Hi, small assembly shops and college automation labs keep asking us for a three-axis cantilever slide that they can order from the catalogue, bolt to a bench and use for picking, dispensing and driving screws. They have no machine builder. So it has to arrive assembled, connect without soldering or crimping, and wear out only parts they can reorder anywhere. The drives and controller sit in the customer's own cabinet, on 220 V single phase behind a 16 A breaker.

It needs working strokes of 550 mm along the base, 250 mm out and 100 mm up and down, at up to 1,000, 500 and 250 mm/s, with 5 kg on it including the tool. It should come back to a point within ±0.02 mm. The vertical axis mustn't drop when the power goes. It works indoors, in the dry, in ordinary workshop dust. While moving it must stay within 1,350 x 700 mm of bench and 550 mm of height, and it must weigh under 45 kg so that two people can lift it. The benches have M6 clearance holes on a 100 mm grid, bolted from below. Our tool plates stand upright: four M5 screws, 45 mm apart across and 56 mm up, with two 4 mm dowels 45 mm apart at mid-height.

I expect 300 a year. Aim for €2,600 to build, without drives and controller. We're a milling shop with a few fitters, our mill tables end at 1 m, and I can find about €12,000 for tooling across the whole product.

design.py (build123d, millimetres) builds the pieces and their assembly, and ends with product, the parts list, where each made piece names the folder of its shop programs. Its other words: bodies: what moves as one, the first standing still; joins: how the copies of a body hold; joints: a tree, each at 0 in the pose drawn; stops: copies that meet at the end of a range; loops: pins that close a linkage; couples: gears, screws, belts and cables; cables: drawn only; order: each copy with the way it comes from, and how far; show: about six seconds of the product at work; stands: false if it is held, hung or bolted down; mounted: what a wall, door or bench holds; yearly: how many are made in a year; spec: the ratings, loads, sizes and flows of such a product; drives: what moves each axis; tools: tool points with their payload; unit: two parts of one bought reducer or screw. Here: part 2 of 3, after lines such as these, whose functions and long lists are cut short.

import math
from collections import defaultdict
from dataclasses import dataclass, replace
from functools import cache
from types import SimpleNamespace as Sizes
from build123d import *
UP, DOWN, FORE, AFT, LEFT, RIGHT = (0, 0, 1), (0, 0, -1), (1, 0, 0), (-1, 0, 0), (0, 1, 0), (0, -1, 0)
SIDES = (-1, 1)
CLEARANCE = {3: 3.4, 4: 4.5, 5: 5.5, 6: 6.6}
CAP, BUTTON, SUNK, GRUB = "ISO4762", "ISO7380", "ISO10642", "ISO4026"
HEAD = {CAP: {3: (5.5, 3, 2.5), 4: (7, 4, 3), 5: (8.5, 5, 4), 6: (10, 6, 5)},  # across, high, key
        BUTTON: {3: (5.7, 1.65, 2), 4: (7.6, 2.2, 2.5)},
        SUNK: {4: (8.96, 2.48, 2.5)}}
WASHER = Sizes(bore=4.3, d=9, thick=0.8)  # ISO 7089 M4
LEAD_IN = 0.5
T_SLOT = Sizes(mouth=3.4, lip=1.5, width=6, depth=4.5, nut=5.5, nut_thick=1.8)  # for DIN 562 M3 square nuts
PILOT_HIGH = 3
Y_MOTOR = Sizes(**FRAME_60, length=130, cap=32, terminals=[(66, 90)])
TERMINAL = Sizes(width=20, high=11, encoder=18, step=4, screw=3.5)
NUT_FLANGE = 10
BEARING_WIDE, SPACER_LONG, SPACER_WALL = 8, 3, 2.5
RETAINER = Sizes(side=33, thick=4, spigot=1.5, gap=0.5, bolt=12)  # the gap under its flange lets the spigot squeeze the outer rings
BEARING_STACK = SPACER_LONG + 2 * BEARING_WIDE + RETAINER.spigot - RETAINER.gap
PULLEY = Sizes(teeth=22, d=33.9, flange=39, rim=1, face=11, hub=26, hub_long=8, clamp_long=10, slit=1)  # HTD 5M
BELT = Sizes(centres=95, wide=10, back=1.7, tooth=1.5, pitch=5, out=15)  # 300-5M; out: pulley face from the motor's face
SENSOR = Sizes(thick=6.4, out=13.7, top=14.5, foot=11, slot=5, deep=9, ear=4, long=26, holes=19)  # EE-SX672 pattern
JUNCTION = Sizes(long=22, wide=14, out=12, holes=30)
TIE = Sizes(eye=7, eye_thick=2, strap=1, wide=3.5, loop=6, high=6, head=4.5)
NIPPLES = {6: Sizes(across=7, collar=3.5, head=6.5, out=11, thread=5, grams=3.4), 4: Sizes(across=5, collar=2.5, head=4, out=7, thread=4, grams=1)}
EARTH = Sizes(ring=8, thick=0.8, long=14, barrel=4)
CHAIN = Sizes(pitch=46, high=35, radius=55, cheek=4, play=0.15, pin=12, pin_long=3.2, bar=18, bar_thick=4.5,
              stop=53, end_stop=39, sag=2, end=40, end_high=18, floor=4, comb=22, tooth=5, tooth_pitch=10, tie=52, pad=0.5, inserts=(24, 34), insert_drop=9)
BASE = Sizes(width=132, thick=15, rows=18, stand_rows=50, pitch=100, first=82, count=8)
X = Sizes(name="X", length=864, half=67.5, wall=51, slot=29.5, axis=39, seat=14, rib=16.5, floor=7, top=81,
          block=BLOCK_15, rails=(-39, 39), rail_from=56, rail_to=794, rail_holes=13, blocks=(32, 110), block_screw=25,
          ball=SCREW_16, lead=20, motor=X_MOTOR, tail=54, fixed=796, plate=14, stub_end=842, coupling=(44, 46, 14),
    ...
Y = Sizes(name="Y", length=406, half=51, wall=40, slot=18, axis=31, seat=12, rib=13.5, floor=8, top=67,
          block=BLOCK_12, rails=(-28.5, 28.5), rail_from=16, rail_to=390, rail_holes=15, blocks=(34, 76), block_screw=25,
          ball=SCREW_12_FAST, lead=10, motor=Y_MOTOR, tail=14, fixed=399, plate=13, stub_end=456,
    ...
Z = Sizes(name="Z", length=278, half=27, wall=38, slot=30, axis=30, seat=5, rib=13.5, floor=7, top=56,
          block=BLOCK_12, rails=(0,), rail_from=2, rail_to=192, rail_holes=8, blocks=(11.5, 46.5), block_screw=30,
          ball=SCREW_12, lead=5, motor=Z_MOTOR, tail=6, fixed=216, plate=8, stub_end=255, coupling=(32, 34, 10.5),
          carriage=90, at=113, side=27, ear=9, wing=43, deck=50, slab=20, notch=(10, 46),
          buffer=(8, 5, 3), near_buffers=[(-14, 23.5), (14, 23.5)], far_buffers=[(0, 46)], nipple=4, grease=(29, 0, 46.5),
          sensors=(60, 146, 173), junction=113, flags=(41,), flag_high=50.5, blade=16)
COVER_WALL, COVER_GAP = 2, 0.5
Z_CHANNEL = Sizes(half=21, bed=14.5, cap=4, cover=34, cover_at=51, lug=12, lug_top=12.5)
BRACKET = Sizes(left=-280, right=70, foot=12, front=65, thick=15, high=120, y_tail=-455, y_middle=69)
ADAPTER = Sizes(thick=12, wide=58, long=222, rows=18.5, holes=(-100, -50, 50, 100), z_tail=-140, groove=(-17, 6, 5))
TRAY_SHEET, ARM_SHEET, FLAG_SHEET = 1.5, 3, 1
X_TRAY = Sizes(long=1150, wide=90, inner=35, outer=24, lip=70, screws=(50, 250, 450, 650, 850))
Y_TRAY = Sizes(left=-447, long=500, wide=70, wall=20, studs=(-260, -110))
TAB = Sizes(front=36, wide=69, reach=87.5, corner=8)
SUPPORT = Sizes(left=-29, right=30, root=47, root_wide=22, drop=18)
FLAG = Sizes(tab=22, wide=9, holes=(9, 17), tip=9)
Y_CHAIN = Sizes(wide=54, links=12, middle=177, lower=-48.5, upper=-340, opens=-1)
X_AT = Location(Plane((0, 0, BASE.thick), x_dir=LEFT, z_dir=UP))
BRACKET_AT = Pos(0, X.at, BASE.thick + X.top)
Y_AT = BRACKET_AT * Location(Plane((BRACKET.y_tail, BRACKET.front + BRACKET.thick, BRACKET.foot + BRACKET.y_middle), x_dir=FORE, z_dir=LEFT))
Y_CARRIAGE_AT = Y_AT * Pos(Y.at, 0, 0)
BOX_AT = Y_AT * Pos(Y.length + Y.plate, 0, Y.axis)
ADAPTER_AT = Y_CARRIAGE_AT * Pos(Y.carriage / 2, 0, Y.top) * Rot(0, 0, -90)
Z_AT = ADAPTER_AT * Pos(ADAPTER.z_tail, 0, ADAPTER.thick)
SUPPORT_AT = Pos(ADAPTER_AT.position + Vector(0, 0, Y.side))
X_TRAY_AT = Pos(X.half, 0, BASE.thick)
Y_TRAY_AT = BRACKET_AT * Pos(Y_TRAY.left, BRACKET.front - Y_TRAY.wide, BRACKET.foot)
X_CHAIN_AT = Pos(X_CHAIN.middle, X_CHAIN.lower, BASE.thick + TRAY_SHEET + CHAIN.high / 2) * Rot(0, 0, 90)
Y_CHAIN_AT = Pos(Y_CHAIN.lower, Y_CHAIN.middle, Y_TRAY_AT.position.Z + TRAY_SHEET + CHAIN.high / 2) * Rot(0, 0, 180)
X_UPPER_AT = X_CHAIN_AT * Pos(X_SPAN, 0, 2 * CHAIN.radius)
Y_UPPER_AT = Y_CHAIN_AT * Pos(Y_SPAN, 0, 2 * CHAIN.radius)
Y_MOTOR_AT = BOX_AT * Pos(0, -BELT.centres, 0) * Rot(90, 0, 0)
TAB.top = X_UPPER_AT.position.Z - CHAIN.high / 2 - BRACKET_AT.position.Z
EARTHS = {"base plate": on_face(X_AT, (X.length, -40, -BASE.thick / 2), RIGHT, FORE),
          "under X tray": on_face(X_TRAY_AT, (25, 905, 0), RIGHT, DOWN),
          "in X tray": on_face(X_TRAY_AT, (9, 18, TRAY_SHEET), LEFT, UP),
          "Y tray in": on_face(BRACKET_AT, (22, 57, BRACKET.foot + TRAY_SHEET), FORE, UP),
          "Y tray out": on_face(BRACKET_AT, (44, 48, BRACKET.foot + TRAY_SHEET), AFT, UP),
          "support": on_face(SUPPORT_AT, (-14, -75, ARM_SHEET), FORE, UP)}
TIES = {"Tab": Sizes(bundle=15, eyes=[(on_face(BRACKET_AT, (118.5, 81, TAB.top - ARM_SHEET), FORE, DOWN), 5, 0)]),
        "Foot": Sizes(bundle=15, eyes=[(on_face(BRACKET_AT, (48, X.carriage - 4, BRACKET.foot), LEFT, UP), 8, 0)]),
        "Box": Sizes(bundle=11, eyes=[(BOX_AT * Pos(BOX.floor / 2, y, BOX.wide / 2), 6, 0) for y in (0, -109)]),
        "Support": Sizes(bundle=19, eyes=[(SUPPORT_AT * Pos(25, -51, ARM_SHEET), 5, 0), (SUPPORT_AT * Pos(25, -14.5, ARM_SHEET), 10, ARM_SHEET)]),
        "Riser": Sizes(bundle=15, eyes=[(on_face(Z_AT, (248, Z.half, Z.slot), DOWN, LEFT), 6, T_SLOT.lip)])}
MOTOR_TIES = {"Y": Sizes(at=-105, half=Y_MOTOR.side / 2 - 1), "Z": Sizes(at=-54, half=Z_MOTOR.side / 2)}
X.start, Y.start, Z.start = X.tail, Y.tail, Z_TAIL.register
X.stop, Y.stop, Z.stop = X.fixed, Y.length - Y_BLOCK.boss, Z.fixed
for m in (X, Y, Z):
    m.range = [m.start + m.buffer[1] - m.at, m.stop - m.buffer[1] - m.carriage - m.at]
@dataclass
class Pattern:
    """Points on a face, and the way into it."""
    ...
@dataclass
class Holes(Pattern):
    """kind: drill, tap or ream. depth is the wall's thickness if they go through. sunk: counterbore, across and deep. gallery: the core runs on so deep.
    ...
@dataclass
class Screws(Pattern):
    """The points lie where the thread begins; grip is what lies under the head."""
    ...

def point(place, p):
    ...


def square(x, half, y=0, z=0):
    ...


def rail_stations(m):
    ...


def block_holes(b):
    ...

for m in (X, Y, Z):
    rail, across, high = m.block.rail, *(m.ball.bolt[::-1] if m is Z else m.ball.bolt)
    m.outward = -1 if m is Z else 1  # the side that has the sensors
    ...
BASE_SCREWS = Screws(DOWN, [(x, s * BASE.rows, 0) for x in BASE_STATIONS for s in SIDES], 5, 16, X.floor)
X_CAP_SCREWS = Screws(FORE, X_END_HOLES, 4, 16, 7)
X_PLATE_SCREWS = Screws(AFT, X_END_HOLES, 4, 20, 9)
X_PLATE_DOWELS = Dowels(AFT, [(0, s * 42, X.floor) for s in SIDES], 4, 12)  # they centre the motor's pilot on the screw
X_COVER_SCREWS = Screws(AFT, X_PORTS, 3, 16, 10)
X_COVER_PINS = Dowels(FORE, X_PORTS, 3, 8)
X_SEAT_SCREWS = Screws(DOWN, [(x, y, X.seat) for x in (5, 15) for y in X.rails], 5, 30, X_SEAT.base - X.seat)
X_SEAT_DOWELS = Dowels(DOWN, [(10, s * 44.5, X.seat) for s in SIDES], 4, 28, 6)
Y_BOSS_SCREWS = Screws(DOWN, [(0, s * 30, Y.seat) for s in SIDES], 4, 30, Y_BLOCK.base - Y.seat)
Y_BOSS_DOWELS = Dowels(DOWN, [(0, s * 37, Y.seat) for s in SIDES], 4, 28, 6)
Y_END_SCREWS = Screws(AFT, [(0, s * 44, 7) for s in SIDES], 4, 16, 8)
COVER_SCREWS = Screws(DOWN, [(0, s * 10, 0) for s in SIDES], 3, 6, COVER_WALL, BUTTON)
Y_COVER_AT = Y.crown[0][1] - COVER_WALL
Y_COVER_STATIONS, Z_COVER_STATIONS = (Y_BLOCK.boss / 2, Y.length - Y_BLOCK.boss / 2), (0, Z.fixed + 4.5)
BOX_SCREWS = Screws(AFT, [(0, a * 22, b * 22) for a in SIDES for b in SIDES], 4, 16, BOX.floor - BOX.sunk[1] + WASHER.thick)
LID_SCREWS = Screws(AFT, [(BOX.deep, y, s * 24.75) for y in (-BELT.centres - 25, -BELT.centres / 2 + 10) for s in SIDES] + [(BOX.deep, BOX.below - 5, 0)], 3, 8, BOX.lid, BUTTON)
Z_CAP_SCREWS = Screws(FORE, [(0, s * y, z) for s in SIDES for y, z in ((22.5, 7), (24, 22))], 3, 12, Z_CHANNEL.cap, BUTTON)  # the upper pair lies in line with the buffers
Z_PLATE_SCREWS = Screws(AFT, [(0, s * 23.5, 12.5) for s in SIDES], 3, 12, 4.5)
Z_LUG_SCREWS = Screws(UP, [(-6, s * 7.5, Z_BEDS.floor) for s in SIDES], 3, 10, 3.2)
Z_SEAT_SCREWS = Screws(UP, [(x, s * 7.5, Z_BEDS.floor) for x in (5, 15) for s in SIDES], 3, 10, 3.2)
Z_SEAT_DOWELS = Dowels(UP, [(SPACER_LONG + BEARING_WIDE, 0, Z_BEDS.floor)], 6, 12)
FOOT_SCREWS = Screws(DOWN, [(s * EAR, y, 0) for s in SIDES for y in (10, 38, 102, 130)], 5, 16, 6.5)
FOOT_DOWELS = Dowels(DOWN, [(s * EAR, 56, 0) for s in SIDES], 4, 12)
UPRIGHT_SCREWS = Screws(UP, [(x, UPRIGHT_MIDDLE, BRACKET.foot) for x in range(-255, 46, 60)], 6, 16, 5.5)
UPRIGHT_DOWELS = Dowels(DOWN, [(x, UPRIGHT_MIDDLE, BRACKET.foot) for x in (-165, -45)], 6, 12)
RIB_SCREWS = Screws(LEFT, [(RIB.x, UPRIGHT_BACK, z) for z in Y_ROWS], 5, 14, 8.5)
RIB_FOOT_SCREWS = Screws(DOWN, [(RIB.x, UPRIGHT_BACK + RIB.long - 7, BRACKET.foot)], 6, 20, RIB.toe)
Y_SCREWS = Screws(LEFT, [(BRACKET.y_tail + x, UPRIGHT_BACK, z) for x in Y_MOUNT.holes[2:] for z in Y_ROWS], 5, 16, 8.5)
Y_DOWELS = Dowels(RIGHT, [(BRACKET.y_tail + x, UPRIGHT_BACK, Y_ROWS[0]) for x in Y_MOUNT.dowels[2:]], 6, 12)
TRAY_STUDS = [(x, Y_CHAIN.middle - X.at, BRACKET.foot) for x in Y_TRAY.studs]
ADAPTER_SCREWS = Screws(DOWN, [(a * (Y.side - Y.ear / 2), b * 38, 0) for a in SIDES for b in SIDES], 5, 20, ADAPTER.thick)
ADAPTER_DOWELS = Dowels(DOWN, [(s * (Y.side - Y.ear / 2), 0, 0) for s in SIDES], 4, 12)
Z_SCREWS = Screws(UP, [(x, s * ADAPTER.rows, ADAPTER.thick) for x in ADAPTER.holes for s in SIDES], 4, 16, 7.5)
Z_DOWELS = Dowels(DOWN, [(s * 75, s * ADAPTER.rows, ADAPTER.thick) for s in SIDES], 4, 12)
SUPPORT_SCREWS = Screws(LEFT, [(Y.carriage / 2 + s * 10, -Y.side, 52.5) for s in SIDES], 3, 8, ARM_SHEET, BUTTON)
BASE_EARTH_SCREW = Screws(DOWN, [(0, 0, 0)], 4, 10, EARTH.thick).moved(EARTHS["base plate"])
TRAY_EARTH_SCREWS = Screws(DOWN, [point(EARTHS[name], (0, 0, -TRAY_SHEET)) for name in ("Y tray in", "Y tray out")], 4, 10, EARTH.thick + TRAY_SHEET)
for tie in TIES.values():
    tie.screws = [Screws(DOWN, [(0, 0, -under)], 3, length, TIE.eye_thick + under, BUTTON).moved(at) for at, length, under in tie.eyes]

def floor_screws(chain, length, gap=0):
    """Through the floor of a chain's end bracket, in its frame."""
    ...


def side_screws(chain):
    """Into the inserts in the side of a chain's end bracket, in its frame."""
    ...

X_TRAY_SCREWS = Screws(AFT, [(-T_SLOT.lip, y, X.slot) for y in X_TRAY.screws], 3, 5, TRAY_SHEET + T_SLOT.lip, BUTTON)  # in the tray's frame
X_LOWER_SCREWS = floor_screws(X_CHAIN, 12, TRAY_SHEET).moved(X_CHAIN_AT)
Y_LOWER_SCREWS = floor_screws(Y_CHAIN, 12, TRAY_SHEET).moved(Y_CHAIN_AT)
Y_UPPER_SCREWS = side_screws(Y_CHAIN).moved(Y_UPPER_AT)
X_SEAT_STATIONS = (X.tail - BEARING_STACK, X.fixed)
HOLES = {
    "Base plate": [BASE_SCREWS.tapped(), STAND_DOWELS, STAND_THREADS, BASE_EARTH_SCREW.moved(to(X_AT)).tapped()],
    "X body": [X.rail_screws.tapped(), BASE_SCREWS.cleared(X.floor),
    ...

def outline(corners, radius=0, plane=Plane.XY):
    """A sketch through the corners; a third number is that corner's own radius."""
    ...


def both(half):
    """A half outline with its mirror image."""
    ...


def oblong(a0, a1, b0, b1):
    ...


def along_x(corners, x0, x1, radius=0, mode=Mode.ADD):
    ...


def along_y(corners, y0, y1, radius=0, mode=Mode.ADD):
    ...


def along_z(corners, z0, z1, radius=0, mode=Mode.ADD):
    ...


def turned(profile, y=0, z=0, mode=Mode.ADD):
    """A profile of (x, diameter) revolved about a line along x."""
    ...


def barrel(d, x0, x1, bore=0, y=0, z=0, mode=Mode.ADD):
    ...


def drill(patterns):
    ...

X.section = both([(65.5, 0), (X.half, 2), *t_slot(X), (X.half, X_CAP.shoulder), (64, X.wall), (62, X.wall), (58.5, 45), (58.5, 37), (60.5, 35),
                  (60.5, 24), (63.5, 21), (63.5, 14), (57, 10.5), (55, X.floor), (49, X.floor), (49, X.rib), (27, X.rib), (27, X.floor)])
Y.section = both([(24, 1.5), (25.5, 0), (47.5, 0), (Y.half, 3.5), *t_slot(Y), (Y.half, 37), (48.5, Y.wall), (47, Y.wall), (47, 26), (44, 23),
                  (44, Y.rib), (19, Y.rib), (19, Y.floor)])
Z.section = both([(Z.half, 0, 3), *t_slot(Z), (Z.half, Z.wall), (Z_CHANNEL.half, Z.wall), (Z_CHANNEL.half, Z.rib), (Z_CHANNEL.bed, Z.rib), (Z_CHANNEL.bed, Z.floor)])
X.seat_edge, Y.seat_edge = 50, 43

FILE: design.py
def make_adapter():
    """A cross: its wings go on the Y carriage, its stem takes the back of the Z module."""
    end, stem, wing = ADAPTER.long / 2, ADAPTER.wide / 2, Y.carriage / 2
    at, wide, deep = ADAPTER.groove
    with BuildPart() as adapter:
        along_z(both([(Y.side, -wing, 2), (Y.side, -stem, 5.5), (end, -stem, 4), (end, stem, 4), (Y.side, stem, 5.5), (Y.side, wing, 2)]), 0, ADAPTER.thick)
        along_y(oblong(at - wide / 2, at + wide / 2, ADAPTER.thick - deep, ADAPTER.thick), -wing, wing, mode=Mode.SUBTRACT)  # way for the sensor cable
        drill(HOLES["Adapter"])
    return adapter.part


# ---------------------------------------------------------------- Sheet metal; inside radius one thickness
def trough(wide, near, far, t=TRAY_SHEET):
    return [(0, near), (0, 0, 2 * t), (wide, 0, 2 * t), (wide, far), (wide - t, far), (wide - t, t, t), (t, t, t), (t, near)]


def make_x_tray():
    y, t = X_TRAY.long, TRAY_SHEET
    with BuildPart() as tray:
        along_y(trough(X_TRAY.wide, X_TRAY.inner, X_TRAY.outer), 0, y)
        along_x([(y, 0), (y + 3 * t, 0, t), (y + 3 * t, -BASE.thick), (y + 4 * t, -BASE.thick), (y + 4 * t, t, 2 * t), (y, t)],
                (X_TRAY.wide - X_TRAY.lip) / 2, (X_TRAY.wide + X_TRAY.lip) / 2)
        drill(HOLES["X tray"])
    return tray.part


def make_y_tray():
    with BuildPart() as tray:
        along_x(trough(Y_TRAY.wide, Y_TRAY.wall, Y_TRAY.wall), 0, Y_TRAY.long)
        drill(HOLES["Y tray"])
    return tray.part


def make_harness_tab():
    """It carries and tows the raised end of the X chain."""
    x, t, top, end, back = BRACKET.right, ARM_SHEET, TAB.top, BRACKET.right + TAB.reach, TAB.front + TAB.wide
    with BuildPart() as tab:
        along_y([(x, 0), (x + t, 0), (x + t, top - t, t), (end, top - t), (end, top), (x, top, 2 * t)], TAB.front, back)
        along_z([(x, TAB.front), (end, TAB.front, TAB.corner), (end, back, TAB.corner), (x, back)], 0, top, mode=Mode.INTERSECT)
        drill(HOLES["Harness tab"])
    return tab.part


SUPPORT_FRONT = Y_CHAIN.middle + Y_CHAIN.wide / 2 + CHAIN.pad - SUPPORT_AT.position.Y
SUPPORT_END = Y_CHAIN.upper + CHAIN.end - SUPPORT_AT.position.X
SUPPORT_PLAN = [(SUPPORT.right, SUPPORT_FRONT, 0), (SUPPORT.right, -3 - SUPPORT.root_wide), (SUPPORT.root, -3 - SUPPORT.root_wide), (SUPPORT.root, -3), (SUPPORT.left, -3), (SUPPORT.left, SUPPORT_FRONT, 0)]
SUPPORT_FLANGE = [(SUPPORT.left, -ARM_SHEET, 0), (SUPPORT.left, -SUPPORT.drop), (SUPPORT.right + 10, -SUPPORT.drop), (SUPPORT_END, -7), (SUPPORT_END, 6),
                  (SUPPORT.right + 20, 6), (SUPPORT.right + 8, -2 * ARM_SHEET), (SUPPORT.right, -2 * ARM_SHEET, 0), (SUPPORT.right, -ARM_SHEET, 0)]


def make_y_chain_support():
    """It reaches from the Y carriage over the module and the upright, and tows the Y chain."""
    y, t = SUPPORT_FRONT, ARM_SHEET
    with BuildPart() as support:
        along_x([(0, 0), (0, t), (y, t, 2 * t), (y, -t - 1), (y + t, -t - 1), (y + t, 0, t)], SUPPORT.left, SUPPORT.root)
        along_z(SUPPORT_PLAN, -SUPPORT.drop, t, 1, Mode.INTERSECT)
        along_y(SUPPORT_FLANGE, y, y + t, 2)
        drill(HOLES["Y chain support"])
    return support.part


FLAG_STEP = SENSOR.out / 2 - FLAG_SHEET / 2 + 0.15
FLAG_NECK = 5


def flag_drop(m):
    return m.flag_high - m.slot - FLAG.tip


def make_flag(m):
    """A stepped strip whose blade runs through the sensors' slots; it carries no load, and a knock bends it."""
    t, half = FLAG_SHEET, FLAG.wide / 2
    with BuildPart() as flag:
        along_z([(FLAG.tab, 0), (FLAG.tab, t), (0, t, t), (0, FLAG_STEP + t, 2 * t), (-m.blade, FLAG_STEP + t), (-m.blade, FLAG_STEP), (-t, FLAG_STEP, t), (-t, 0, 2 * t)], -half, half)
        along_y(oblong(-m.blade, -FLAG_NECK, -flag_drop(m), 0), FLAG_STEP, FLAG_STEP + t)
        drill(HOLES["Flag"])
    return flag.part


# ---------------------------------------------------------------- Bought: fasteners
@cache
def make_screw(head, d, length):
    across, high, key = HEAD[head][d] if head in HEAD else (d, 0, d / 2)
    r, tip = d / 2, 0.12 * d
    top = {CAP: [(r, 0), (across / 2, 0), (across / 2, 0.9 * high), (across / 2 - 0.1 * high, high), (0, high)],
           BUTTON: [(r, 0), (across / 2, 0), (across / 2, 0.15 * high), (0.42 * across, 0.55 * high), (0.25 * across, high), (0, high)],
           SUNK: [(r, -high), (across / 2, 0), (0, 0)],
           GRUB: [(r, 0), (0, 0)]}[head]
    with BuildPart() as screw:
        revolve(outline([(0, -length), (r - tip, -length), (r, tip - length), *top], plane=Plane.XZ), Axis.Z)
        with BuildSketch(Plane.XY.offset(top[-1][1])):
            RegularPolygon(key / 2, 6, major_radius=False)
        extrude(amount=-0.55 * key, mode=Mode.SUBTRACT)
    return screw.part


def make_dowel(d, length):
    with BuildPart() as pin:
        Cylinder(d / 2, length, align=(Align.CENTER, Align.CENTER, Align.MIN))
        chamfer(pin.edges().filter_by(GeomType.CIRCLE), 0.1 * d)
    return pin.part


def make_stud(length):
    with BuildPart() as stud:
        Cylinder(2, length, align=(Align.CENTER, Align.CENTER, Align.MIN))
        chamfer(stud.edges().sort_by(Axis.Z)[-1], 0.45)
    return stud.part


def make_nut(d, across, thick, corners):
    with BuildPart() as nut:
        with BuildSketch():
            RegularPolygon(across / 2, corners, major_radius=False, rotation=45 if corners == 4 else 0)
            Circle(d / 2, mode=Mode.SUBTRACT)
        extrude(amount=thick)
    return nut.part


def make_stop_nut():
    """ISO 10511 M4, with its nylon collar."""
    with BuildPart() as nut:
        add(make_nut(4, 7, 3.2, 6))
        revolve(outline([(2, 3.2), (3.3, 3.2), (3.3, 4.5), (2.8, 5), (2, 5)], plane=Plane.XZ), Axis.Z)
    return nut.part


def make_washer():
    with BuildPart() as washer:
        Cylinder(WASHER.d / 2, WASHER.thick, align=(Align.CENTER, Align.CENTER, Align.MIN))
        Hole(WASHER.bore / 2)
    return washer.part


def make_nipple(d):
    """Its thread points to -z."""
    n = NIPPLES[d]
    with BuildPart() as nipple:
        revolve(outline([(0, -n.thread), (d / 2 - 0.5, -n.thread), (d / 2, 0.5 - n.thread), (d / 2, 0), (0.35 * n.head, 0), (0.35 * n.head, n.out - 0.7 * n.head),
                         (n.head / 2, n.out - 0.4 * n.head), (0.3 * n.head, n.out), (0, n.out)], plane=Plane.XZ), Axis.Z)
        with BuildSketch():
            RegularPolygon(n.across / 2, 6, major_radius=False)
        extrude(amount=n.collar)
    return nipple.part


def make_clip(groove, outside, thick):
    with BuildPart() as clip:
        with BuildSketch():
            Circle(outside / 2)
            Circle(groove / 2, mode=Mode.SUBTRACT)
            Rectangle(outside, 0.85 * groove, align=(Align.MIN, Align.CENTER), mode=Mode.SUBTRACT)
        extrude(amount=thick)
    return clip.part


# ---------------------------------------------------------------- Bought: guides and drives
def make_ring(bore, outside, wide, outer):
    """One ring of a ball bearing; balls and seals go with the outer one."""
    split = bore + 0.32 * (outside - bore)
    with BuildPart() as ring:
        with BuildSketch():
            Circle((outside if outer else split) / 2)
            Circle((split + 0.4 if outer else bore) / 2, mode=Mode.SUBTRACT)
        extrude(amount=wide)
        if outer:
            chamfer(ring.edges().filter_by(GeomType.CIRCLE).group_by(SortBy.RADIUS)[-1], 0.3)
    return ring.part


def rail_section(rail, play=0):
    half, race = rail.width / 2 + play, rail.high - 3
    return both([(half, 0), (half, race - 1.4 + play), (half - 1, race - 0.4 + play), (half - 1, race + 0.4 - play), (half, race + 1.4 - play), (half, rail.high + play)])


def make_rail(m):
    rail = m.block.rail
    with BuildPart() as bar:
        along_x(rail_section(rail), m.rail_from, m.rail_to)
        drill([Holes(DOWN, [(x, 0, rail.high) for x in rail_stations(m)], "drill", rail.screw + 0.5, rail.high, True, (rail.bore, rail.high - rail.web))])
    return bar.part


def block_threads(b):
    return Holes(DOWN, block_holes(b), "tap", b.screw, b.thread, True)


def make_block(b):
    half = b.width / 2
    with BuildPart() as block:
        along_x(oblong(-half, half, b.lift, b.high), -b.steel / 2, b.steel / 2)
        along_x(oblong(0.3 - half, half - 0.3, b.lift, b.high - 0.5), -b.long / 2, b.long / 2, 1)  # end caps and wipers
        along_x(rail_section(b.rail, 0.03), -b.long / 2, b.long / 2, mode=Mode.SUBTRACT)
        drill([block_threads(b)])
    return block.part


def tail_shoulder(m):
    return m.tail - 0.5


def locknut_from(m):
    return m.fixed + 2 * SPACER_LONG + 2 * BEARING_WIDE


KEY = Sizes(wide=5, proud=2, long=20)  # DIN 6885, on the 14 mm shaft
STUB_KEY = Sizes(wide=2, deep=1.2, long=16, at=Y.stub_end - 11)  # DIN 6885, on the 8 mm stub


def thread_end(m):
    """On Y it is the shoulder for the pulley."""
    return m.length + m.plate + BELT.out if m is Y else locknut_from(m) + m.ball.locknut[1] + 0.5


def stub_key(mode=Mode.ADD):
    k = STUB_KEY
    with BuildSketch(Plane.XY.offset(Y.ball.stub / 2 - k.deep)) as plan:
        with Locations((k.at, 0)):
            SlotOverall(k.long, k.wide)
    extrude(plan.sketch, k.wide, mode=mode)


def make_stub_key():
    with BuildPart() as key:
        stub_key()
    return key.part


def make_ball_screw(m):
    """Tail journal with its clip groove, ball track, fixed journal, locknut thread and drive stub."""
    b, shoulder = m.ball, tail_shoulder(m)
    groove = shoulder - b.tail[2]
    collar = groove - b.clip[2] - 0.05
    with BuildPart() as screw:
        turned([(collar - 1.5, 0), (collar - 1.5, b.tail[0] - 0.6), (collar - 1.2, b.tail[0]), (collar, b.tail[0]), (collar, b.clip[0]), (groove, b.clip[0]),
                (groove, b.tail[0]), (shoulder, b.tail[0]), (shoulder, b.d - 2), (shoulder + 1, b.d), (m.fixed, b.d), (m.fixed, b.journal),
                (thread_end(m), b.journal), (thread_end(m), b.stub), (m.stub_end - LEAD_IN, b.stub), (m.stub_end, b.stub - 2 * LEAD_IN), (m.stub_end, 0)])
        if m is Y:
            stub_key(Mode.SUBTRACT)
    return screw.part


def make_ball_nut(b):
    with BuildPart() as nut:
        turned([(-NUT_FLANGE, b.d + 0.1), (-NUT_FLANGE, b.flange), (0, b.flange), (0, b.nut), (b.nut_long - LEAD_IN, b.nut), (b.nut_long, b.nut - 2 * LEAD_IN), (b.nut_long, b.d + 0.1)])
        along_x(oblong(-b.flats / 2, b.flats / 2, -b.flange, b.flange), -NUT_FLANGE, b.nut_long, mode=Mode.INTERSECT)
        drill([Holes(AFT, [(0, s * b.bolt[0], t * b.bolt[1]) for s in SIDES for t in SIDES], "drill", CLEARANCE[b.screw], NUT_FLANGE, True)])
    return nut.part


def make_locknut(b):
    d, thick = b.locknut
    with BuildPart() as nut:
        barrel(d, 0, thick, bore=b.journal)
        along_x(oblong(1 - d / 2, d / 2 - 1, 1 - d / 2, d / 2 - 1), 0, thick, mode=Mode.INTERSECT)
    return nut.part


def make_coupling(m):
    """Two slit clamp hubs, and a spacer between two disc packs, which lets the shafts lie 0.2 out of line."""
    d, long, hub = m.coupling
    pack, clear = 2.5, m.motor.shaft + 0.5
    with BuildPart() as coupling:
        turned([(0, m.ball.stub), (0, d), (long, d), (long, m.motor.shaft), (long - hub, m.motor.shaft), (long - hub, clear), (hub, clear), (hub, m.ball.stub)])
        for x in (hub, long - hub - pack):
            barrel(d, x, x + pack, bore=d - 4, mode=Mode.SUBTRACT)
        for x0, x1 in ((0, hub), (long - hub, long)):
            along_x(oblong(0, d, -0.5, 0.5), x0, x1, mode=Mode.SUBTRACT)
            with Locations(((x0 + x1) / 2, 0.34 * d, 0)):
                Cylinder(1.5, 6)  # clamp screw
                with Locations((0, 0, 5)):
                    Cylinder(3, d, align=(Align.CENTER, Align.CENTER, Align.MIN), mode=Mode.SUBTRACT)
                    Cylinder(2.7, 3, align=(Align.CENTER, Align.CENTER, Align.MIN))
    return coupling.part


def coupling_from(m):
    return locknut_from(m) + m.ball.locknut[1] + 1


GRUB_AT = PULLEY.face + PULLEY.rim + PULLEY.hub_long / 2


GRUB_THREAD = Holes(DOWN, [(GRUB_AT, 0, PULLEY.hub / 2)], "tap", 4, (PULLEY.hub - Y_MOTOR.shaft) / 2 + 1, True)
CLAMP_SCREW = Screws(RIGHT, [(PULLEY.face + PULLEY.rim + PULLEY.clamp_long / 2, -PULLEY.slit / 2, -7.5)], 4, 12, 4.5)
CLAMP_THREAD = CLAMP_SCREW.tapped(PULLEY.hub / 2 - 1)


def toothed_rim():
    with BuildSketch(Plane.YZ) as rim:
        Circle(PULLEY.d / 2)
        with PolarLocations(PULLEY.d / 2 - 0.5, PULLEY.teeth):
            Circle(BELT.tooth + 0.1, mode=Mode.SUBTRACT)
    extrude(rim.sketch, PULLEY.face)


def make_motor_pulley():
    p, end, bore = PULLEY, PULLEY.face + PULLEY.rim, Y_MOTOR.shaft
    with BuildPart() as pulley:
        toothed_rim()
        barrel(p.flange, -p.rim, 0)
        barrel(p.flange, p.face, end)
        barrel(p.hub, p.face, end + p.hub_long)
        barrel(bore, -p.rim, end + p.hub_long, mode=Mode.SUBTRACT)
        along_x(oblong(-KEY.wide / 2, KEY.wide / 2, 0, bore / 2 + KEY.proud + 0.3), -p.rim, end + p.hub_long, mode=Mode.SUBTRACT)
        drill([GRUB_THREAD])
    return pulley.part


def make_screw_pulley():
    """Keyed, with a slit clamp hub; it has no flanges, so that the belt slides on."""
    p, k, bore = PULLEY, STUB_KEY, Y.ball.stub
    end = p.face + p.rim + p.clamp_long
    with BuildPart() as pulley:
        toothed_rim()
        barrel(p.hub, p.face, end)
        barrel(bore, 0, end, mode=Mode.SUBTRACT)
        along_x(oblong(-k.wide / 2, k.wide / 2, 0, bore / 2 + k.wide - k.deep + 0.2), 0, end, mode=Mode.SUBTRACT)
        along_x(oblong(-p.hub, p.hub, -p.hub, 0), p.face, p.face + p.rim, mode=Mode.SUBTRACT)
        along_x(oblong(-p.slit / 2, p.slit / 2, -p.hub, 0), p.face, end, mode=Mode.SUBTRACT)
        drill([CLAMP_THREAD, CLAMP_SCREW.cleared(p.hub / 2, p.slit)])
    return pulley.part


def make_belt():  # teeth on the free spans only
    with BuildPart() as belt:
        with BuildSketch(Plane.YZ):
            SlotCenterToCenter(BELT.centres, PULLEY.d + 2 * BELT.back)
            SlotCenterToCenter(BELT.centres, PULLEY.d, mode=Mode.SUBTRACT)
            with GridLocations(BELT.pitch, PULLEY.d - 1, 15, 2):
                Circle(BELT.tooth)
        extrude(amount=BELT.wide)
    return belt.part


def make_motor(s):
    """Flange at x = 0, shaft toward +x, terminals toward +z."""
    half, seam = s.side / 2, s.cap - s.length
    with BuildPart() as motor:
        along_x(oblong(-half, half, -half, half), seam, 0, 4)
        along_x(oblong(1 - half, half - 1, 1 - half, half - 1), -s.length, seam)  # encoder cap
        with BuildSketch(Plane.YZ.offset(-s.flange)):
            with GridLocations(s.side, s.side, 2, 2):
                Circle(s.flute)
        extrude(amount=-s.length, mode=Mode.SUBTRACT)
        chamfer(motor.faces().sort_by(Axis.X)[0].edges(), 0.8)
        t = TERMINAL
        for near, far in [*s.terminals, (s.length - t.encoder, s.length)]:
            along_z(oblong(-far, -near, -t.width / 2, t.width / 2), half - 2, half + t.high, 2)
        for x0, x1 in ((seam + 6, 2 - s.terminals[0][0]), (-s.length, t.encoder + 2 - s.length)):  # plinths
            along_z(oblong(x0, x1, -t.width / 2 - t.step, t.width / 2 + t.step), half - 2, half + t.step, 1.5)
        for near, far in s.terminals:  # each terminal cover has a groove and two sunk screws
            along_x(oblong(-t.width / 2, t.width / 2, half + t.high - 1, half + t.high), 5 - far, 6.5 - far, mode=Mode.SUBTRACT)
            with Locations(*[(-near - 6, side * (t.width / 2 - t.screw), half + t.high) for side in SIDES]):
                Cylinder(t.screw / 2 + 0.5, 4, mode=Mode.SUBTRACT)
                with Locations((0, 0, -2)):
                    Cylinder(t.screw / 2, 3)
        turned([(0, 0), (0, s.pilot - 0.03), (PILOT_HIGH - LEAD_IN, s.pilot - 0.03), (PILOT_HIGH, s.pilot - 2 * LEAD_IN), (PILOT_HIGH, 0)])
        barrel(s.shaft + 0.1, -s.reach - 0.1, PILOT_HIGH, mode=Mode.SUBTRACT)
        drill([Holes(AFT, square(0, s.bolt), "drill", CLEARANCE[5], s.flange, True)])
    return motor.part


def make_motor_shaft(s):
    with BuildPart() as shaft:
        turned([(-s.reach, 0), (-s.reach, s.shaft), (s.reach - LEAD_IN, s.shaft), (s.reach, s.shaft - 2 * LEAD_IN), (s.reach, 0)])
        if s is Y_MOTOR:
            along_z(oblong(s.reach - 4 - KEY.long, s.reach - 4, -KEY.wide / 2, KEY.wide / 2), 0, s.shaft / 2 + KEY.proud, 2.4)
    return shaft.part


def make_buffer(m):
    d, high, stud = m.buffer
    with BuildPart() as buffer:
        turned([(-high, 0), (-high, stud), (0, stud), (0, d), (high - 1, d), (high, d - 2), (high, 0)])
    return buffer.part


# ---------------------------------------------------------------- Bought: electrics
def make_plug(stages):
    """A keyed plug, latched to the harness's socket; the lead enters at x = 0."""
    with BuildPart() as plug:
        x = 0
        for wide, thick, long in stages:
            along_x(oblong(-thick / 2, thick / 2, -wide / 2, wide / 2), x, x + long, 1)
            x += long
        along_y([(x - long - 4, 0), (x - 3, 0), (x - 3, wide / 2), (x - long + 2, wide / 2 + 2.5), (x - long - 4, wide / 2 + 2.5)], -1.5, 1.5)  # latch
    return plug.part


def ear_screws(pitch):
    return Screws(RIGHT, [(s * pitch / 2, -T_SLOT.lip, 0) for s in SIDES], 3, 8, SENSOR.ear + T_SLOT.lip, BUTTON)


def make_sensor():
    s, prong = SENSOR, (SENSOR.out - SENSOR.slot) / 2
    with BuildPart() as sensor:
        along_x([(0, -s.foot), (3, -s.foot), (3, -s.foot - 2), (s.out, -s.foot - 2), (s.out, s.top), (s.out - prong, s.top), (s.out - prong, s.top - s.deep),
                 (prong, s.top - s.deep), (prong, s.top), (0, s.top)], -s.thick / 2, s.thick / 2)
        along_y(oblong(-s.long / 2, s.long / 2, -3.5, 3.5), 0, s.ear, 3)
        drill([ear_screws(s.holes).cleared(s.ear, T_SLOT.lip)])
    return sensor.part


def make_junction():
    j = JUNCTION
    with BuildPart() as box:
        along_y(oblong(-j.long / 2, j.long / 2, -j.wide, j.wide / 3), 0, j.out, 2)
        along_y(oblong(-j.holes / 2 - 4, j.holes / 2 + 4, -4, 4), 0, SENSOR.ear, 3)
        drill([ear_screws(j.holes).cleared(SENSOR.ear, T_SLOT.lip)])
    return box.part


def make_earth_terminal():
    e = EARTH
    with BuildPart() as terminal:
        Cylinder(e.ring / 2, e.thick, align=(Align.CENTER, Align.CENTER, Align.MIN))
        along_z(oblong(0, e.long, -e.barrel / 2, e.barrel / 2), 0, e.thick)
        barrel(e.barrel, e.long / 2, e.long, z=(e.barrel + e.thick) / 2)
        Hole(WASHER.bore / 2)
    return terminal.part


def make_cable_tie(tie):
    """A tie with a screw eye, drawn tight round its bundle."""
    t, wide, high = TIE, tie.bundle, TIE.high
    with BuildPart() as strap:
        along_z(oblong(-t.eye / 2, t.loop + high / 2, -t.eye / 2, t.eye / 2), 0, t.eye_thick, 1.5)
        for grow, reach, mode in ((2 * t.strap, t.wide / 2, Mode.ADD), (0, t.eye, Mode.SUBTRACT)):
            with BuildSketch(Plane.XZ):
                with Locations((t.loop + wide / 2, t.strap + high / 2)):
                    SlotOverall(wide + grow, high + grow)
            extrude(amount=reach, both=True, mode=mode)
        Hole(CLEARANCE[3] / 2)
    return strap.part


def make_comb_tie():
    """Round two teeth of a chain's comb and the cables on them; drawn at one size for all."""
    t, half = TIE, (CHAIN.tooth_pitch + CHAIN.tooth) / 2
    with BuildPart() as strap:
        for grow, mode in ((0.8, Mode.ADD), (0, Mode.SUBTRACT)):
            along_x(both([(half + grow, 1 - CHAIN.floor - grow), (half + grow, t.high + grow, 2.5 + grow)]), -t.wide / 2, t.wide / 2, mode=mode)
        along_x(oblong(-t.head / 2, t.head / 2, t.high, t.high + t.wide), -t.head / 2, t.head / 2, 0.5)
    return strap.part


def in_flute(motor):
    """How far from the motor's axis, both ways, the encoder cable lies in a corner flute."""
    return motor.side / 2 - (motor.flute - 2.6) / math.sqrt(2)


def make_motor_tie(m):
    """Round the motor, and the encoder cable in its flute."""
    t, half, hump = TIE, MOTOR_TIES[m.name].half, in_flute(m.motor) + 2
    with BuildPart() as strap:
        for grow, mode in ((t.strap, Mode.ADD), (0, Mode.SUBTRACT)):
            a, b = half + grow, m.motor.side / 2 - m.motor.flute + 0.1 + 0.4 * grow
            along_x([(a, -b), (a, b), (hump + 0.75 * grow, hump + 0.75 * grow), (b, a), (-b, a), (-a, b), (-a, -b), (-b, -a), (b, -a)], -t.wide / 2, t.wide / 2, mode=mode)
        along_x(oblong(half, half + t.wide, -t.head / 2, t.head / 2), -t.head / 2, t.head / 2, 0.5)
    return strap.part


# ---------------------------------------------------------------- Bought: drag chains
def cheek(round_at, hollow_at, y0, y1):
    """Half of a side plate: round about one pivot, hollow about the other, with the face that stops the bend."""
    r, way = CHAIN.high / 2, math.copysign(1, hollow_at - round_at)
    horn = hollow_at - way * r * math.tan(math.radians(CHAIN.stop / 2))
    with BuildSketch(Plane.XZ.offset(-y0)) as plate:
        add(outline([(round_at, -r), (hollow_at - way * 8, -r), (hollow_at - way * 8, 0), (horn - way * r / math.tan(math.radians(CHAIN.stop)), 0), (horn, r), (round_at, r)]))
        with Locations((round_at, 0)):
            Circle(r)
        with Locations((hollow_at, 0)):
            Circle(r + 0.5, mode=Mode.SUBTRACT)
    extrude(plate.sketch, y1 - y0, dir=LEFT)


def pivot(x, split, socket):
    with Locations(Plane((x, split - CHAIN.play, 0), z_dir=LEFT)):
        Cylinder(CHAIN.pin / 2 + socket * CHAIN.play, CHAIN.pin_long + socket * CHAIN.play, align=(Align.CENTER, Align.CENTER, Align.MIN), mode=Mode.SUBTRACT if socket else Mode.ADD)


def make_chain_link(chain):
    """Sockets at x = 0, pins one pitch on; it bends toward +z."""
    c, half = CHAIN, chain.wide / 2
    split, r = half - c.cheek, c.high / 2
    with BuildPart() as link:
        cheek(0, c.pitch, split, half)
        cheek(c.pitch, 0, split - c.cheek, split - c.play)
        along_y(oblong(r + 1, c.pitch - r - 1, -r, r), split - 1, split + 1)
        for z in (-r, r - c.bar_thick):
            along_y(oblong((c.pitch - c.bar) / 2, (c.pitch + c.bar) / 2, z, z + c.bar_thick), 0, half)
        pivot(0, split, True)
        pivot(c.pitch, split, False)
        mirror(about=Plane.XZ)
    return link.part


def chain_inserts(chain, upper):
    """The Y chain's upper end has threaded inserts in its side; the other ends are screwed through their floors."""
    return [replace(side_screws(chain).tapped(), through=True)] if upper and chain is Y_CHAIN else []


def comb_teeth(chain):
    """The middles of the teeth, to one side."""
    return [(k + 0.5) * CHAIN.tooth_pitch for k in range(round((chain.wide / 2 - 2 * CHAIN.cheek) / CHAIN.tooth_pitch))]


def make_chain_end(chain, upper):
    """End bracket with a tie comb: the lower one has the pins, the upper one the sockets."""
    c, half = CHAIN, chain.wide / 2
    split, inside, r = half - c.cheek, half - 2 * c.cheek, c.high / 2
    with BuildPart() as end:
        along_y([(-c.end, -r), (-8, -r), (-8, 0), (-15, 9), (-c.end, c.end_high - r)], inside, half + c.pad)
        with Locations(Plane.XZ):
            Cylinder(r + 0.5, 2 * chain.wide, mode=Mode.SUBTRACT)
        y0, y1 = (split, half) if upper else (inside, split - c.play)
        with BuildSketch(Plane.XZ.offset(-y0)):
            Circle(r)
            add(outline([(-r - 3, -r), (0, -r), (0, 9), (-15, 9), (-r - 3, 6)]))
        extrude(amount=y1 - y0, dir=LEFT)
        pivot(0, split, upper)
        along_z(oblong(-c.end, -r - 3, 0, half), -r, c.floor - r)
        for y in comb_teeth(chain):
            neck, head, tip = c.tooth / 2, c.tooth / 2 + 1.5, -c.end - c.comb
            along_z([(-c.end, y - neck), (tip + 4, y - neck), (tip + 4, y - head), (tip, y - head), (tip, y + head),
                     (tip + 4, y + head), (tip + 4, y + neck), (-c.end, y + neck)], 1 - r, c.floor - r)
        mirror(about=Plane.XZ)
        drill(chain_inserts(chain, upper) or [floor_screws(chain, 8).cleared(c.floor)])
    return end.part


def chain_pins(links, span):
    """Where the pins lie, (along, up), when the raised end stands span beyond the lower one: a straight, a half turn, a straight."""
    r = CHAIN.radius

    def track(t):
        turn = min(max((t - loop) / r, 0), math.pi)
        return min(t, loop) + r * math.sin(turn) - max(t - loop - math.pi * r, 0), r - r * math.cos(turn)

    loop = (links * CHAIN.pitch + span - math.pi * r) / 2
    for _ in range(8):
        t, pins = 0, [(0, 0)]
        for _ in range(links):
            for _ in range(10):
                t += CHAIN.pitch - math.dist(pins[-1], track(t))
            pins.append(track(t))
        loop += (span - pins[-1][0]) / 2
    return pins


def chain_headings(links, span):
    pins = chain_pins(links, span)
    return [math.degrees(math.atan2(b[1] - a[1], b[0] - a[0])) for a, b in zip(pins, pins[1:])]


def chain_bends(links, span):
    headings = chain_headings(links, span)
    return [b - a for a, b in zip([0, *headings], [*headings, 180])]


# ---------------------------------------------------------------- Places, bodies and order of assembly
places, bodies = defaultdict(list), defaultdict(list, base=[])
joins, joints, loops, stops, fasteners = [], [], [], [], {}
SCREW_NAME = {CAP: "Cap screw", BUTTON: "Button screw", SUNK: "Countersunk screw", GRUB: "Set screw"}
ALONG = Rot(0, 90, 0)  # lays a standard part's axis along x
ABOUT_FACE = Rot(0, 0, 180)


def travel_of(frame):
    return Pattern(FORE, []).moved(frame).way


def copy_of(piece, body, place):
    places[piece].append(place)
    bodies[body].append(f"{piece}-{len(places[piece])}")
    return bodies[body][-1]


class Bench:
    """A list of assembly steps; places and ways are given in its frame."""

    def __init__(self, frame=Location(), steps=None):
        self.frame, self.steps = frame, [] if steps is None else steps

    def at(self, frame):
        return Bench(frame, self.steps)

    def step(self, names, side, travel):
        self.steps.append({"put": names, **({"from": Pattern(side, []).moved(self.frame).way, "travel": travel} if self.steps else {})})
        return names

    def put(self, piece, body, spots=(Location(),), side=UP, travel=100):
        return self.step([copy_of(piece, body, self.frame * spot) for spot in spots], side, travel)

    def unit(self, parts, side, travel=100):
        return self.step([copy_of(piece, body, self.frame * spot) for piece, body, spot in parts], side, travel)

    def screw(self, screws, body, shift=Location()):
        s = screws.moved(shift)
        piece = f"{SCREW_NAME[s.head]} M{s.d}x{s.length}"
        fasteners[piece] = f"{s.head} M{s.d}x{s.length}"
        return self.put(piece, body, [Location(Plane(p, z_dir=-Vector(s.way))) for p in s.back(s.grip)], tuple(-Vector(s.way)), s.length + 40)

    def dowel(self, dowels, body, into, shift=Location()):
        s = dowels.moved(shift)
        piece = f"Dowel {s.d}x{s.length}"
        fasteners[piece] = f"ISO2338 {s.d}x{s.length}"
        names = self.put(piece, body, [Location(Plane(p, z_dir=s.way)) for p in s.back(s.length - s.seated)], tuple(-Vector(s.way)), 60)
        joins.extend([name, into, "press"] for name in names)  # m6 in H7, drawn at nominal size

    def tie_on(self, piece, body, spot, held):
        name = copy_of(piece, body, self.frame * spot)
        self.steps.append({"put": [name], "in_place": "tied"})
        joins.append([name, held, "tie"])

    def fit(self, name, group, side, travel):
        self.steps.append({"group": name, "steps": group.steps})
        self.step([f"@{name}"], side, travel)


def fit_guides(bench, m, fixed, moving):
    bench.put(f"{m.name} rail", fixed, [Pos(0, y, m.seat) for y in m.rails])
    bench.screw(m.rail_screws, fixed)
    for x in reversed(m.blocks):
        bench.put(f"{m.name} guide block", moving, [Pos(m.at + x, y, m.seat) for y in m.rails], AFT, m.at + x + 80)


def on_axis(m, x):
    return Pos(x, 0, m.axis)


def fit_carriage(bench, m, moving):
    """The carriage is screwed to its blocks with its shoulder pressed against them; the ball screw goes into it, with the nut left loose."""
    x, y, z = m.grease
    bench.put(f"{m.name} carriage", moving, [Pos(m.at, 0, 0)])
    bench.screw(m.block_screws, moving, Pos(m.at, 0, 0))
    bench.put(f"Grease nipple M{m.nipple}", moving, [Pos(m.at + x, m.grease_side * m.side, z) * Rot(-90 * m.grease_side, 0, 0)], (0, m.grease_side, 0), 30)
    nut = on_axis(m, m.at + m.nut_face) * (ABOUT_FACE * Rot(90, 0, 0) if m is Z else Location())
    bench.unit([(f"{m.name} ball screw", f"{m.name} screw", on_axis(m, 0)), (f"{m.name} ball nut", moving, nut)], (-m.nut_way, 0, 0), m.stub_end + 60)


def fit_fixed_bearing(bench, m, fixed, seat, seat_at):
    """The seat, built aside with its bearing pair and buffers, and the locknut."""
    b, spindle, pair = m.ball, f"{m.name} screw", "7001" if m is X else "7000"
    bench.put(f"Spacer {b.journal}", spindle, [on_axis(m, m.fixed)], FORE)
    drive_end = Bench(bench.frame)
    drive_end.put(seat, fixed, [Pos(seat_at, 0, 0)])
    buffers = drive_end.put(f"Buffer {m.buffer[0]}", fixed, [Pos(m.stop, *at) * ABOUT_FACE for at in m.far_buffers], AFT, 30)
    for k in range(2):
        spot = on_axis(m, m.fixed + SPACER_LONG + k * BEARING_WIDE) * ALONG
        drive_end.unit([(f"Bearing {pair} outer", fixed, spot), (f"Bearing {pair} inner", spindle, spot)], FORE, 40)
    drive_end.put(f"Retainer {b.outer}", fixed, [on_axis(m, m.fixed + BEARING_STACK + RETAINER.gap)], FORE, 30)
    drive_end.screw(m.retainer_screws, fixed, Pos(m.fixed, 0, 0))
    bench.fit(f"{m.name} fixed bearing", drive_end, FORE, 100)
    bench.put(f"Spacer {b.journal}", spindle, [on_axis(m, locknut_from(m) - SPACER_LONG)], FORE)
    bench.put(f"Locknut M{b.journal}", spindle, [on_axis(m, locknut_from(m))], FORE)
    stops.append({"joint": m.name, "at": m.range[1], "between": [f"{m.name} carriage-1", buffers[0]]})


def fit_tail_bearing(bench, m, fixed, tail, tail_at):
    b, spindle, size = m.ball, f"{m.name} screw", "6000" if m is X else "688"
    spot = on_axis(m, tail_shoulder(m) - b.tail[2]) * ALONG
    _, inner = bench.unit([(f"Bearing {size} outer", fixed, spot), (f"Bearing {size} inner", spindle, spot)], AFT, 70)
    clip, = bench.put(f"Clip {b.clip[0]}", spindle, [spot * Pos(0, 0, -b.clip[2])], UP, 60)
    joins.extend([[inner, f"{m.name} ball screw-1", "press"], [clip, f"{m.name} ball screw-1", "snap"]])  # the journal is k5, drawn at nominal size
    tail_end = Bench(bench.frame)
    tail_end.put(tail, fixed, [Pos(tail_at, 0, 0)])
    buffers = tail_end.put(f"Buffer {m.buffer[0]}", fixed, [Pos(m.start, *at) for at in m.near_buffers], FORE, 30)
    bench.fit(f"{m.name} tail", tail_end, AFT, 80)
    stops.append({"joint": m.name, "at": m.range[0], "between": [f"{m.name} carriage-1", buffers[0]]})


def fix_housing(bench, dowels, screws, body, into, x):
    bench.dowel(dowels, body, into, Pos(x, 0, 0))
    bench.screw(screws, body, Pos(x, 0, 0))


def tighten_nut(bench, m, moving):
    """With the carriage run up to the bearing that is in place, so that the nut settles in line with it."""
    bench.screw(m.nut_screws, moving, Pos(m.at, 0, 0))


def inline_motor_at(m):
    """Its terminals look to the module's left."""
    return Pos(m.length + m.plate, 0, m.axis) * ABOUT_FACE * Rot(90, 0, 0)


def fit_inline_motor(bench, m, fixed):
    motor = Bench(bench.frame) if m is X else bench
    _, shaft = motor.unit([(f"{m.name} motor", fixed, inline_motor_at(m)), (f"{m.name} motor shaft", f"{m.name} screw", inline_motor_at(m))], FORE)
    if m is X:  # one hub lies inside the motor plate, so it is clamped on the motor beforehand; the other is clamped from above
        motor.put("X coupling", "X screw", [on_axis(m, coupling_from(m))], AFT)
        bench.fit("X motor", motor, FORE, 100)
    bench.screw(m.motor_screws, fixed, Pos(m.length + m.plate, 0, m.axis))
    joins.extend([f"{m.name} coupling-1", held, "clamp"] for held in (f"{m.name} ball screw-1", shaft))


def on_slot(m, x):
    return Pos(x, m.outward * m.half, m.slot) * Rot(0, 0, 90 - 90 * m.outward)


def slide_in(bench, name, group, screws, body, travel):
    """What stands on a T-slot gets its screws and nuts aside, slides in from the tail with them loose, and is then tightened."""
    group.screw(screws, body)
    spots = [Location(Plane(p, x_dir=travel_of(bench.frame), z_dir=screws.way)) for p in screws.points]
    group.put("Slot nut", body, spots, screws.way, 20)
    bench.fit(name, group, AFT, travel)


def fit_sensors(bench, m, fixed):
    """Near limit, home and far limit, and their junction box, the farthest first."""
    row = [(m.junction, "Sensor junction", JUNCTION.holes), *[(x, "Sensor", SENSOR.holes) for x in m.sensors]]
    for x, piece, pitch in sorted(row, reverse=True):
        group, place = Bench(), bench.frame * on_slot(m, x)
        group.put(piece, fixed, [place])
        slide_in(bench, f"{m.name} {piece.lower()} at {x}", group, ear_screws(pitch).moved(place), fixed, x + 30)


def fit_flags(bench, m, moving):
    bench.put("Short flag" if m is Z else "Long flag", moving,
              [Pos(m.at + x, m.outward * m.side, m.flag_high) * Rot(0, 0, 90 - 90 * m.outward) for x in m.flags])
    bench.screw(m.flag_screws, moving, Pos(m.at, 0, 0))


def fit_ties(bench, name, body):
    for (place, _, _), screw in zip(TIES[name].eyes, TIES[name].screws):
        bench.at(place).put(f"{name} cable tie", body, travel=30)
        bench.at(Location()).screw(screw, body)

def fit_earth_stud(bench, name, body, sheet, thick):
    """A stud clinched in the bare sheet, with its ring terminal and nut."""
    on_stud = bench.at(EARTHS[name])
    stud, = on_stud.put("Earth stud", body, [Pos(0, 0, -thick)], DOWN, 30)
    joins.append([stud, sheet, "press"])
    on_stud.put("Earth terminal", body, travel=30)
    on_stud.put("Nut M4", body, [Pos(0, 0, EARTH.thick)], travel=30)


def fit_chain(m, chain, frame, span, fixed, moving):
    """The links that never leave the tray go with the lower end, those that never leave the raised run with the upper end;
    the others hinge one on another. Gives each link's body and place."""
    pins, headings, bends = chain_pins(chain.links, span), chain_headings(chain.links, span), chain_bends(chain.links, span)
    rolled = [k for travel in m.range for k, bend in enumerate(chain_bends(chain.links, span + chain.opens * travel)) if bend > 0]
    first, last = min(rolled), max(rolled)
    links = [(fixed if k < first else moving if k >= last else f"{m.name} chain link {k + 1}", frame * Pos(x, 0, z) * Rot(0, -heading, 0))
             for k, ((x, z), heading) in enumerate(zip(pins, headings))]
    names = [copy_of(f"{m.name} chain link", *link) for link in links]
    # Each link's cheeks are sprung over its neighbour's pins; those that stay straight count as rigid
    robot.steps.extend({"put": [name], "in_place": "opened"} for name in names)
    names, row = [f"{m.name} chain lower end-1", *names, f"{m.name} chain upper end-1"], [fixed, *[body for body, _ in links], moving]
    joins.extend([names[k + 1], names[k], "linked"] for k in range(chain.links + 1) if not first <= k <= last)
    *tree, closing = [{"name": f"{m.name} chain pin {k + 1}", "type": "hinge", "on": row[k], "moves": row[k + 1], "at": point(frame, (pins[k][0], 0, pins[k][1])),
                       "axis": Pattern(RIGHT, []).moved(frame).way, "limp": True,
                       "range": [round(limit - bends[k], 1) for limit in (-CHAIN.sag * (k > first), CHAIN.stop if k < chain.links else CHAIN.end_stop)]}
                      for k in range(first, last + 1)]
    joints.extend(tree)
    loops.append({"between": [closing["moves"], closing["on"]], "at": closing["at"], "axis": closing["axis"]})
    return links


# Every screw but those of the earth points and the harness tab goes in with medium thread-locker.
# X module, on its base plate
robot = Bench()
bench = robot.at(X_AT)
bench.put("Base plate", "base")
robot.at(EARTHS["base plate"]).put("Earth terminal", "base")
robot.screw(BASE_EARTH_SCREW, "base")
bench.put("X body", "base")
bench.screw(BASE_SCREWS, "base")
fit_sensors(bench, X, "base")
tray = Bench()
tray.put("X tray", "base", [X_TRAY_AT])
for name in ("under X tray", "in X tray"):
    fit_earth_stud(tray, name, "base", "X tray-1", TRAY_SHEET)
tray.put("X chain lower end", "base", [X_CHAIN_AT])
tray.screw(X_LOWER_SCREWS, "base")
tray.put("Nut M4", "base", [Pos(p) * Rot(180, 0, 0) for p in X_LOWER_SCREWS.points], DOWN, 30)
slide_in(bench, "X tray", tray, X_TRAY_SCREWS.moved(X_TRAY_AT), "base", X_TRAY.long + 20)
fit_guides(bench, X, "base", "X slide")
fit_carriage(bench, X, "X slide")
fit_fixed_bearing(bench, X, "base", "X bearing seat", X_SEAT_STATIONS[1])
fix_housing(bench, X_SEAT_DOWELS, X_SEAT_SCREWS, "base", "X body-1", X_SEAT_STATIONS[1])
tighten_nut(bench, X, "X slide")
fit_tail_bearing(bench, X, "base", "X tail seat", X_SEAT_STATIONS[0])
fix_housing(bench, X_SEAT_DOWELS, X_SEAT_SCREWS, "base", "X body-1", X_SEAT_STATIONS[0])
bench.dowel(X_PLATE_DOWELS, "base", "X body-1", Pos(X.length, 0, 0))
bench.put("X motor plate", "base", [Pos(X.length, 0, 0)], FORE)
bench.screw(X_PLATE_SCREWS, "base", Pos(X.length, 0, 0))
fit_inline_motor(bench, X, "base")
bench.put("X cover", "base")
bench.screw(X_COVER_SCREWS, "base", Pos(X.length, 0, 0))
bench.dowel(X_COVER_PINS, "base", "X cover-1", Pos(COVER_GAP, 0, 0))
bench.put("X end cap", "base", side=AFT)
bench.screw(X_CAP_SCREWS, "base")
fit_flags(bench, X, "X slide")

# Bracket
bracket = Bench(BRACKET_AT)
bracket.put("Bracket foot", "X slide")
bracket.dowel(UPRIGHT_DOWELS, "X slide", "Bracket foot-1")
bracket.put("Bracket upright", "X slide")
bracket.screw(UPRIGHT_SCREWS, "X slide")
bracket.dowel(Y_DOWELS, "X slide", "Bracket upright-1")
on_bracket = robot.at(BRACKET_AT)
on_bracket.dowel(FOOT_DOWELS, "X slide", "X carriage-1")
on_bracket.fit("bracket", bracket, UP, 100)
on_bracket.screw(FOOT_SCREWS, "X slide")

# Y module
bench = Bench(Y_AT)
bench.put("Y body", "X slide")
fit_sensors(bench, Y, "X slide")
fit_guides(bench, Y, "X slide", "Y slide")
fit_carriage(bench, Y, "Y slide")
fit_fixed_bearing(bench, Y, "X slide", "Y drive block", Y.length)
fix_housing(bench, Y_BOSS_DOWELS, Y_BOSS_SCREWS, "X slide", "Y body-1", Y_COVER_STATIONS[1])
bench.screw(Y_END_SCREWS, "X slide", Pos(Y.length, 0, 0))
tighten_nut(bench, Y, "Y slide")
fit_tail_bearing(bench, Y, "X slide", "Y tail block", 0)
fix_housing(bench, Y_BOSS_DOWELS, Y_BOSS_SCREWS, "X slide", "Y body-1", Y_COVER_STATIONS[0])
bench.put("Y cover", "X slide")
for x in Y_COVER_STATIONS:
    bench.screw(COVER_SCREWS, "X slide", Pos(x, 0, Y_COVER_AT))
fit_flags(bench, Y, "Y slide")

in_box, motor = bench.at(BOX_AT), Bench(Y_MOTOR_AT)
bench.put("Key 2x2x16", "Y screw", [on_axis(Y, 0)], travel=30)
in_box.put("Screw pulley", "Y screw", [Pos(BELT.out, 0, 0)], FORE, 50)
in_box.screw(CLAMP_SCREW, "Y screw", Pos(BELT.out, 0, 0))
joins.append(["Screw pulley-1", "Y ball screw-1", "clamp"])
in_box.put("Belt box", "X slide", side=FORE)
in_box.put("Washer M4", "X slide", [Pos(p) * ALONG for p in BOX_SCREWS.back(BOX_SCREWS.grip - WASHER.thick)], FORE)
in_box.screw(BOX_SCREWS, "X slide")
motor.unit([("Y motor", "X slide", Location()), ("Y motor shaft", "Y rotor", Location())], AFT)
MOTOR_PULLEY_AT = Pos(BELT.out + PULLEY.face, 0, 0) * ABOUT_FACE
motor.put("Motor pulley", "Y rotor", [MOTOR_PULLEY_AT], FORE, 50)
motor.screw(Screws(DOWN, [(GRUB_AT, 0, Y.motor.shaft / 2 + KEY.proud)], 4, 6, 6, GRUB), "Y rotor", MOTOR_PULLEY_AT)
in_box.fit("Y motor", motor, AFT, 60)
bench.at(Y_MOTOR_AT).screw(Y.motor_screws, "X slide", ABOUT_FACE)
# The endless belt is hung on the motor's pulley, pushed onto the screw's with the box slid in, and then tensioned
bench.steps.append({"put": [copy_of("Belt", "X slide", BOX_AT * Pos(BELT.out + (PULLEY.face - BELT.wide) / 2, -BELT.centres / 2, 0))], "in_place": "wound"})
in_box.put("Belt box lid", "X slide", side=FORE)
in_box.screw(LID_SCREWS, "X slide")
on_bracket.fit("Y module", bench, LEFT, 150)
on_bracket.screw(Y_SCREWS, "X slide")
on_bracket.put("Bracket rib", "X slide", side=LEFT)
on_bracket.screw(RIB_SCREWS, "X slide")
on_bracket.screw(RIB_FOOT_SCREWS, "X slide")

# Z module, on its adapter
bench = Bench(Z_AT)
bench.put("Z body", "Y slide")
fit_sensors(bench, Z, "Y slide")
riser = Bench()
riser.put("Riser cable tie", "Y slide", [TIES["Riser"].eyes[0][0]])
slide_in(bench, "riser tie", riser, TIES["Riser"].screws[0], "Y slide", Z.length)
fit_guides(bench, Z, "Y slide", "Z slide")
fit_carriage(bench, Z, "Z slide")
fit_tail_bearing(bench, Z, "Y slide", "Z tail block", 0)
bench.screw(Z_CAP_SCREWS, "Y slide")
tighten_nut(bench, Z, "Z slide")
fit_fixed_bearing(bench, Z, "Y slide", "Z bearing seat", Z.fixed)
fix_housing(bench, Z_SEAT_DOWELS, Z_SEAT_SCREWS, "Y slide", "Z bearing seat-1", Z.fixed)
bench.put("Z coupling", "Z screw", [on_axis(Z, coupling_from(Z))], FORE)
bench.put("Z motor plate", "Y slide", [Pos(Z.length, 0, 0)], FORE)
bench.screw(Z_LUG_SCREWS, "Y slide", Pos(Z.length, 0, 0))
bench.screw(Z_PLATE_SCREWS, "Y slide", Pos(Z.length, 0, 0))
fit_inline_motor(bench, Z, "Y slide")
bench.put("Z cover", "Y slide", [Pos(0, 0, Z_CHANNEL.cover_at)])
for x in Z_COVER_STATIONS:
    bench.screw(COVER_SCREWS, "Y slide", Pos(x, 0, Z_CHANNEL.cover_at))
fit_flags(bench, Z, "Z slide")
on_adapter = bench.at(ADAPTER_AT)
on_adapter.dowel(replace(Z_DOWELS, way=UP), "Y slide", "Z body-1")
on_adapter.put("Adapter", "Y slide", side=DOWN)
on_adapter.screw(Z_SCREWS, "Y slide")
on_carriage = robot.at(ADAPTER_AT)
on_carriage.dowel(ADAPTER_DOWELS, "Y slide", "Y carriage-1")
on_carriage.fit("Z module", bench, UP, 100)
on_carriage.screw(ADAPTER_SCREWS, "Y slide")

# Y tray and the chains: each lower end is fixed in its tray, and the slide tows the raised end
tray = Bench(BRACKET_AT)
tray.at(Y_TRAY_AT).put("Y tray", "X slide")
joins += [[stud, "Y tray-1", "press"] for stud in tray.put("Clinch stud", "X slide", [Pos(p) * Pos(0, 0, TRAY_SHEET) * Rot(180, 0, 0) for p in TRAY_STUDS])]
on_bracket.fit("Y tray", tray, UP, 150)
on_bracket.put("Nut M4", "X slide", [Pos(x, y, 0) * Rot(180, 0, 0) for x, y, _ in TRAY_STUDS], DOWN, 30)
robot.put("Y chain lower end", "X slide", [Y_CHAIN_AT], travel=150)
robot.screw(Y_LOWER_SCREWS, "X slide")
robot.put("Earth terminal", "X slide", [EARTHS["Y tray in"], EARTHS["Y tray out"]], travel=150)
robot.screw(TRAY_EARTH_SCREWS, "X slide")
tow = Bench()
tow.put("Y chain support", "Y slide", [SUPPORT_AT])
fit_earth_stud(tow, "support", "Y slide", "Y chain support-1", ARM_SHEET)
tow.put("Y chain upper end", "Y slide", [Y_UPPER_AT], RIGHT)
tow.screw(Y_UPPER_SCREWS, "Y slide")
robot.fit("Y chain support", tow, UP, 300)
robot.at(Y_CARRIAGE_AT).screw(SUPPORT_SCREWS, "Y slide")
tow = Bench()
tow.put("Harness tab", "X slide", [BRACKET_AT])
fit_ties(tow, "Tab", "X slide")
tow.put("X chain upper end", "X slide", [X_UPPER_AT])
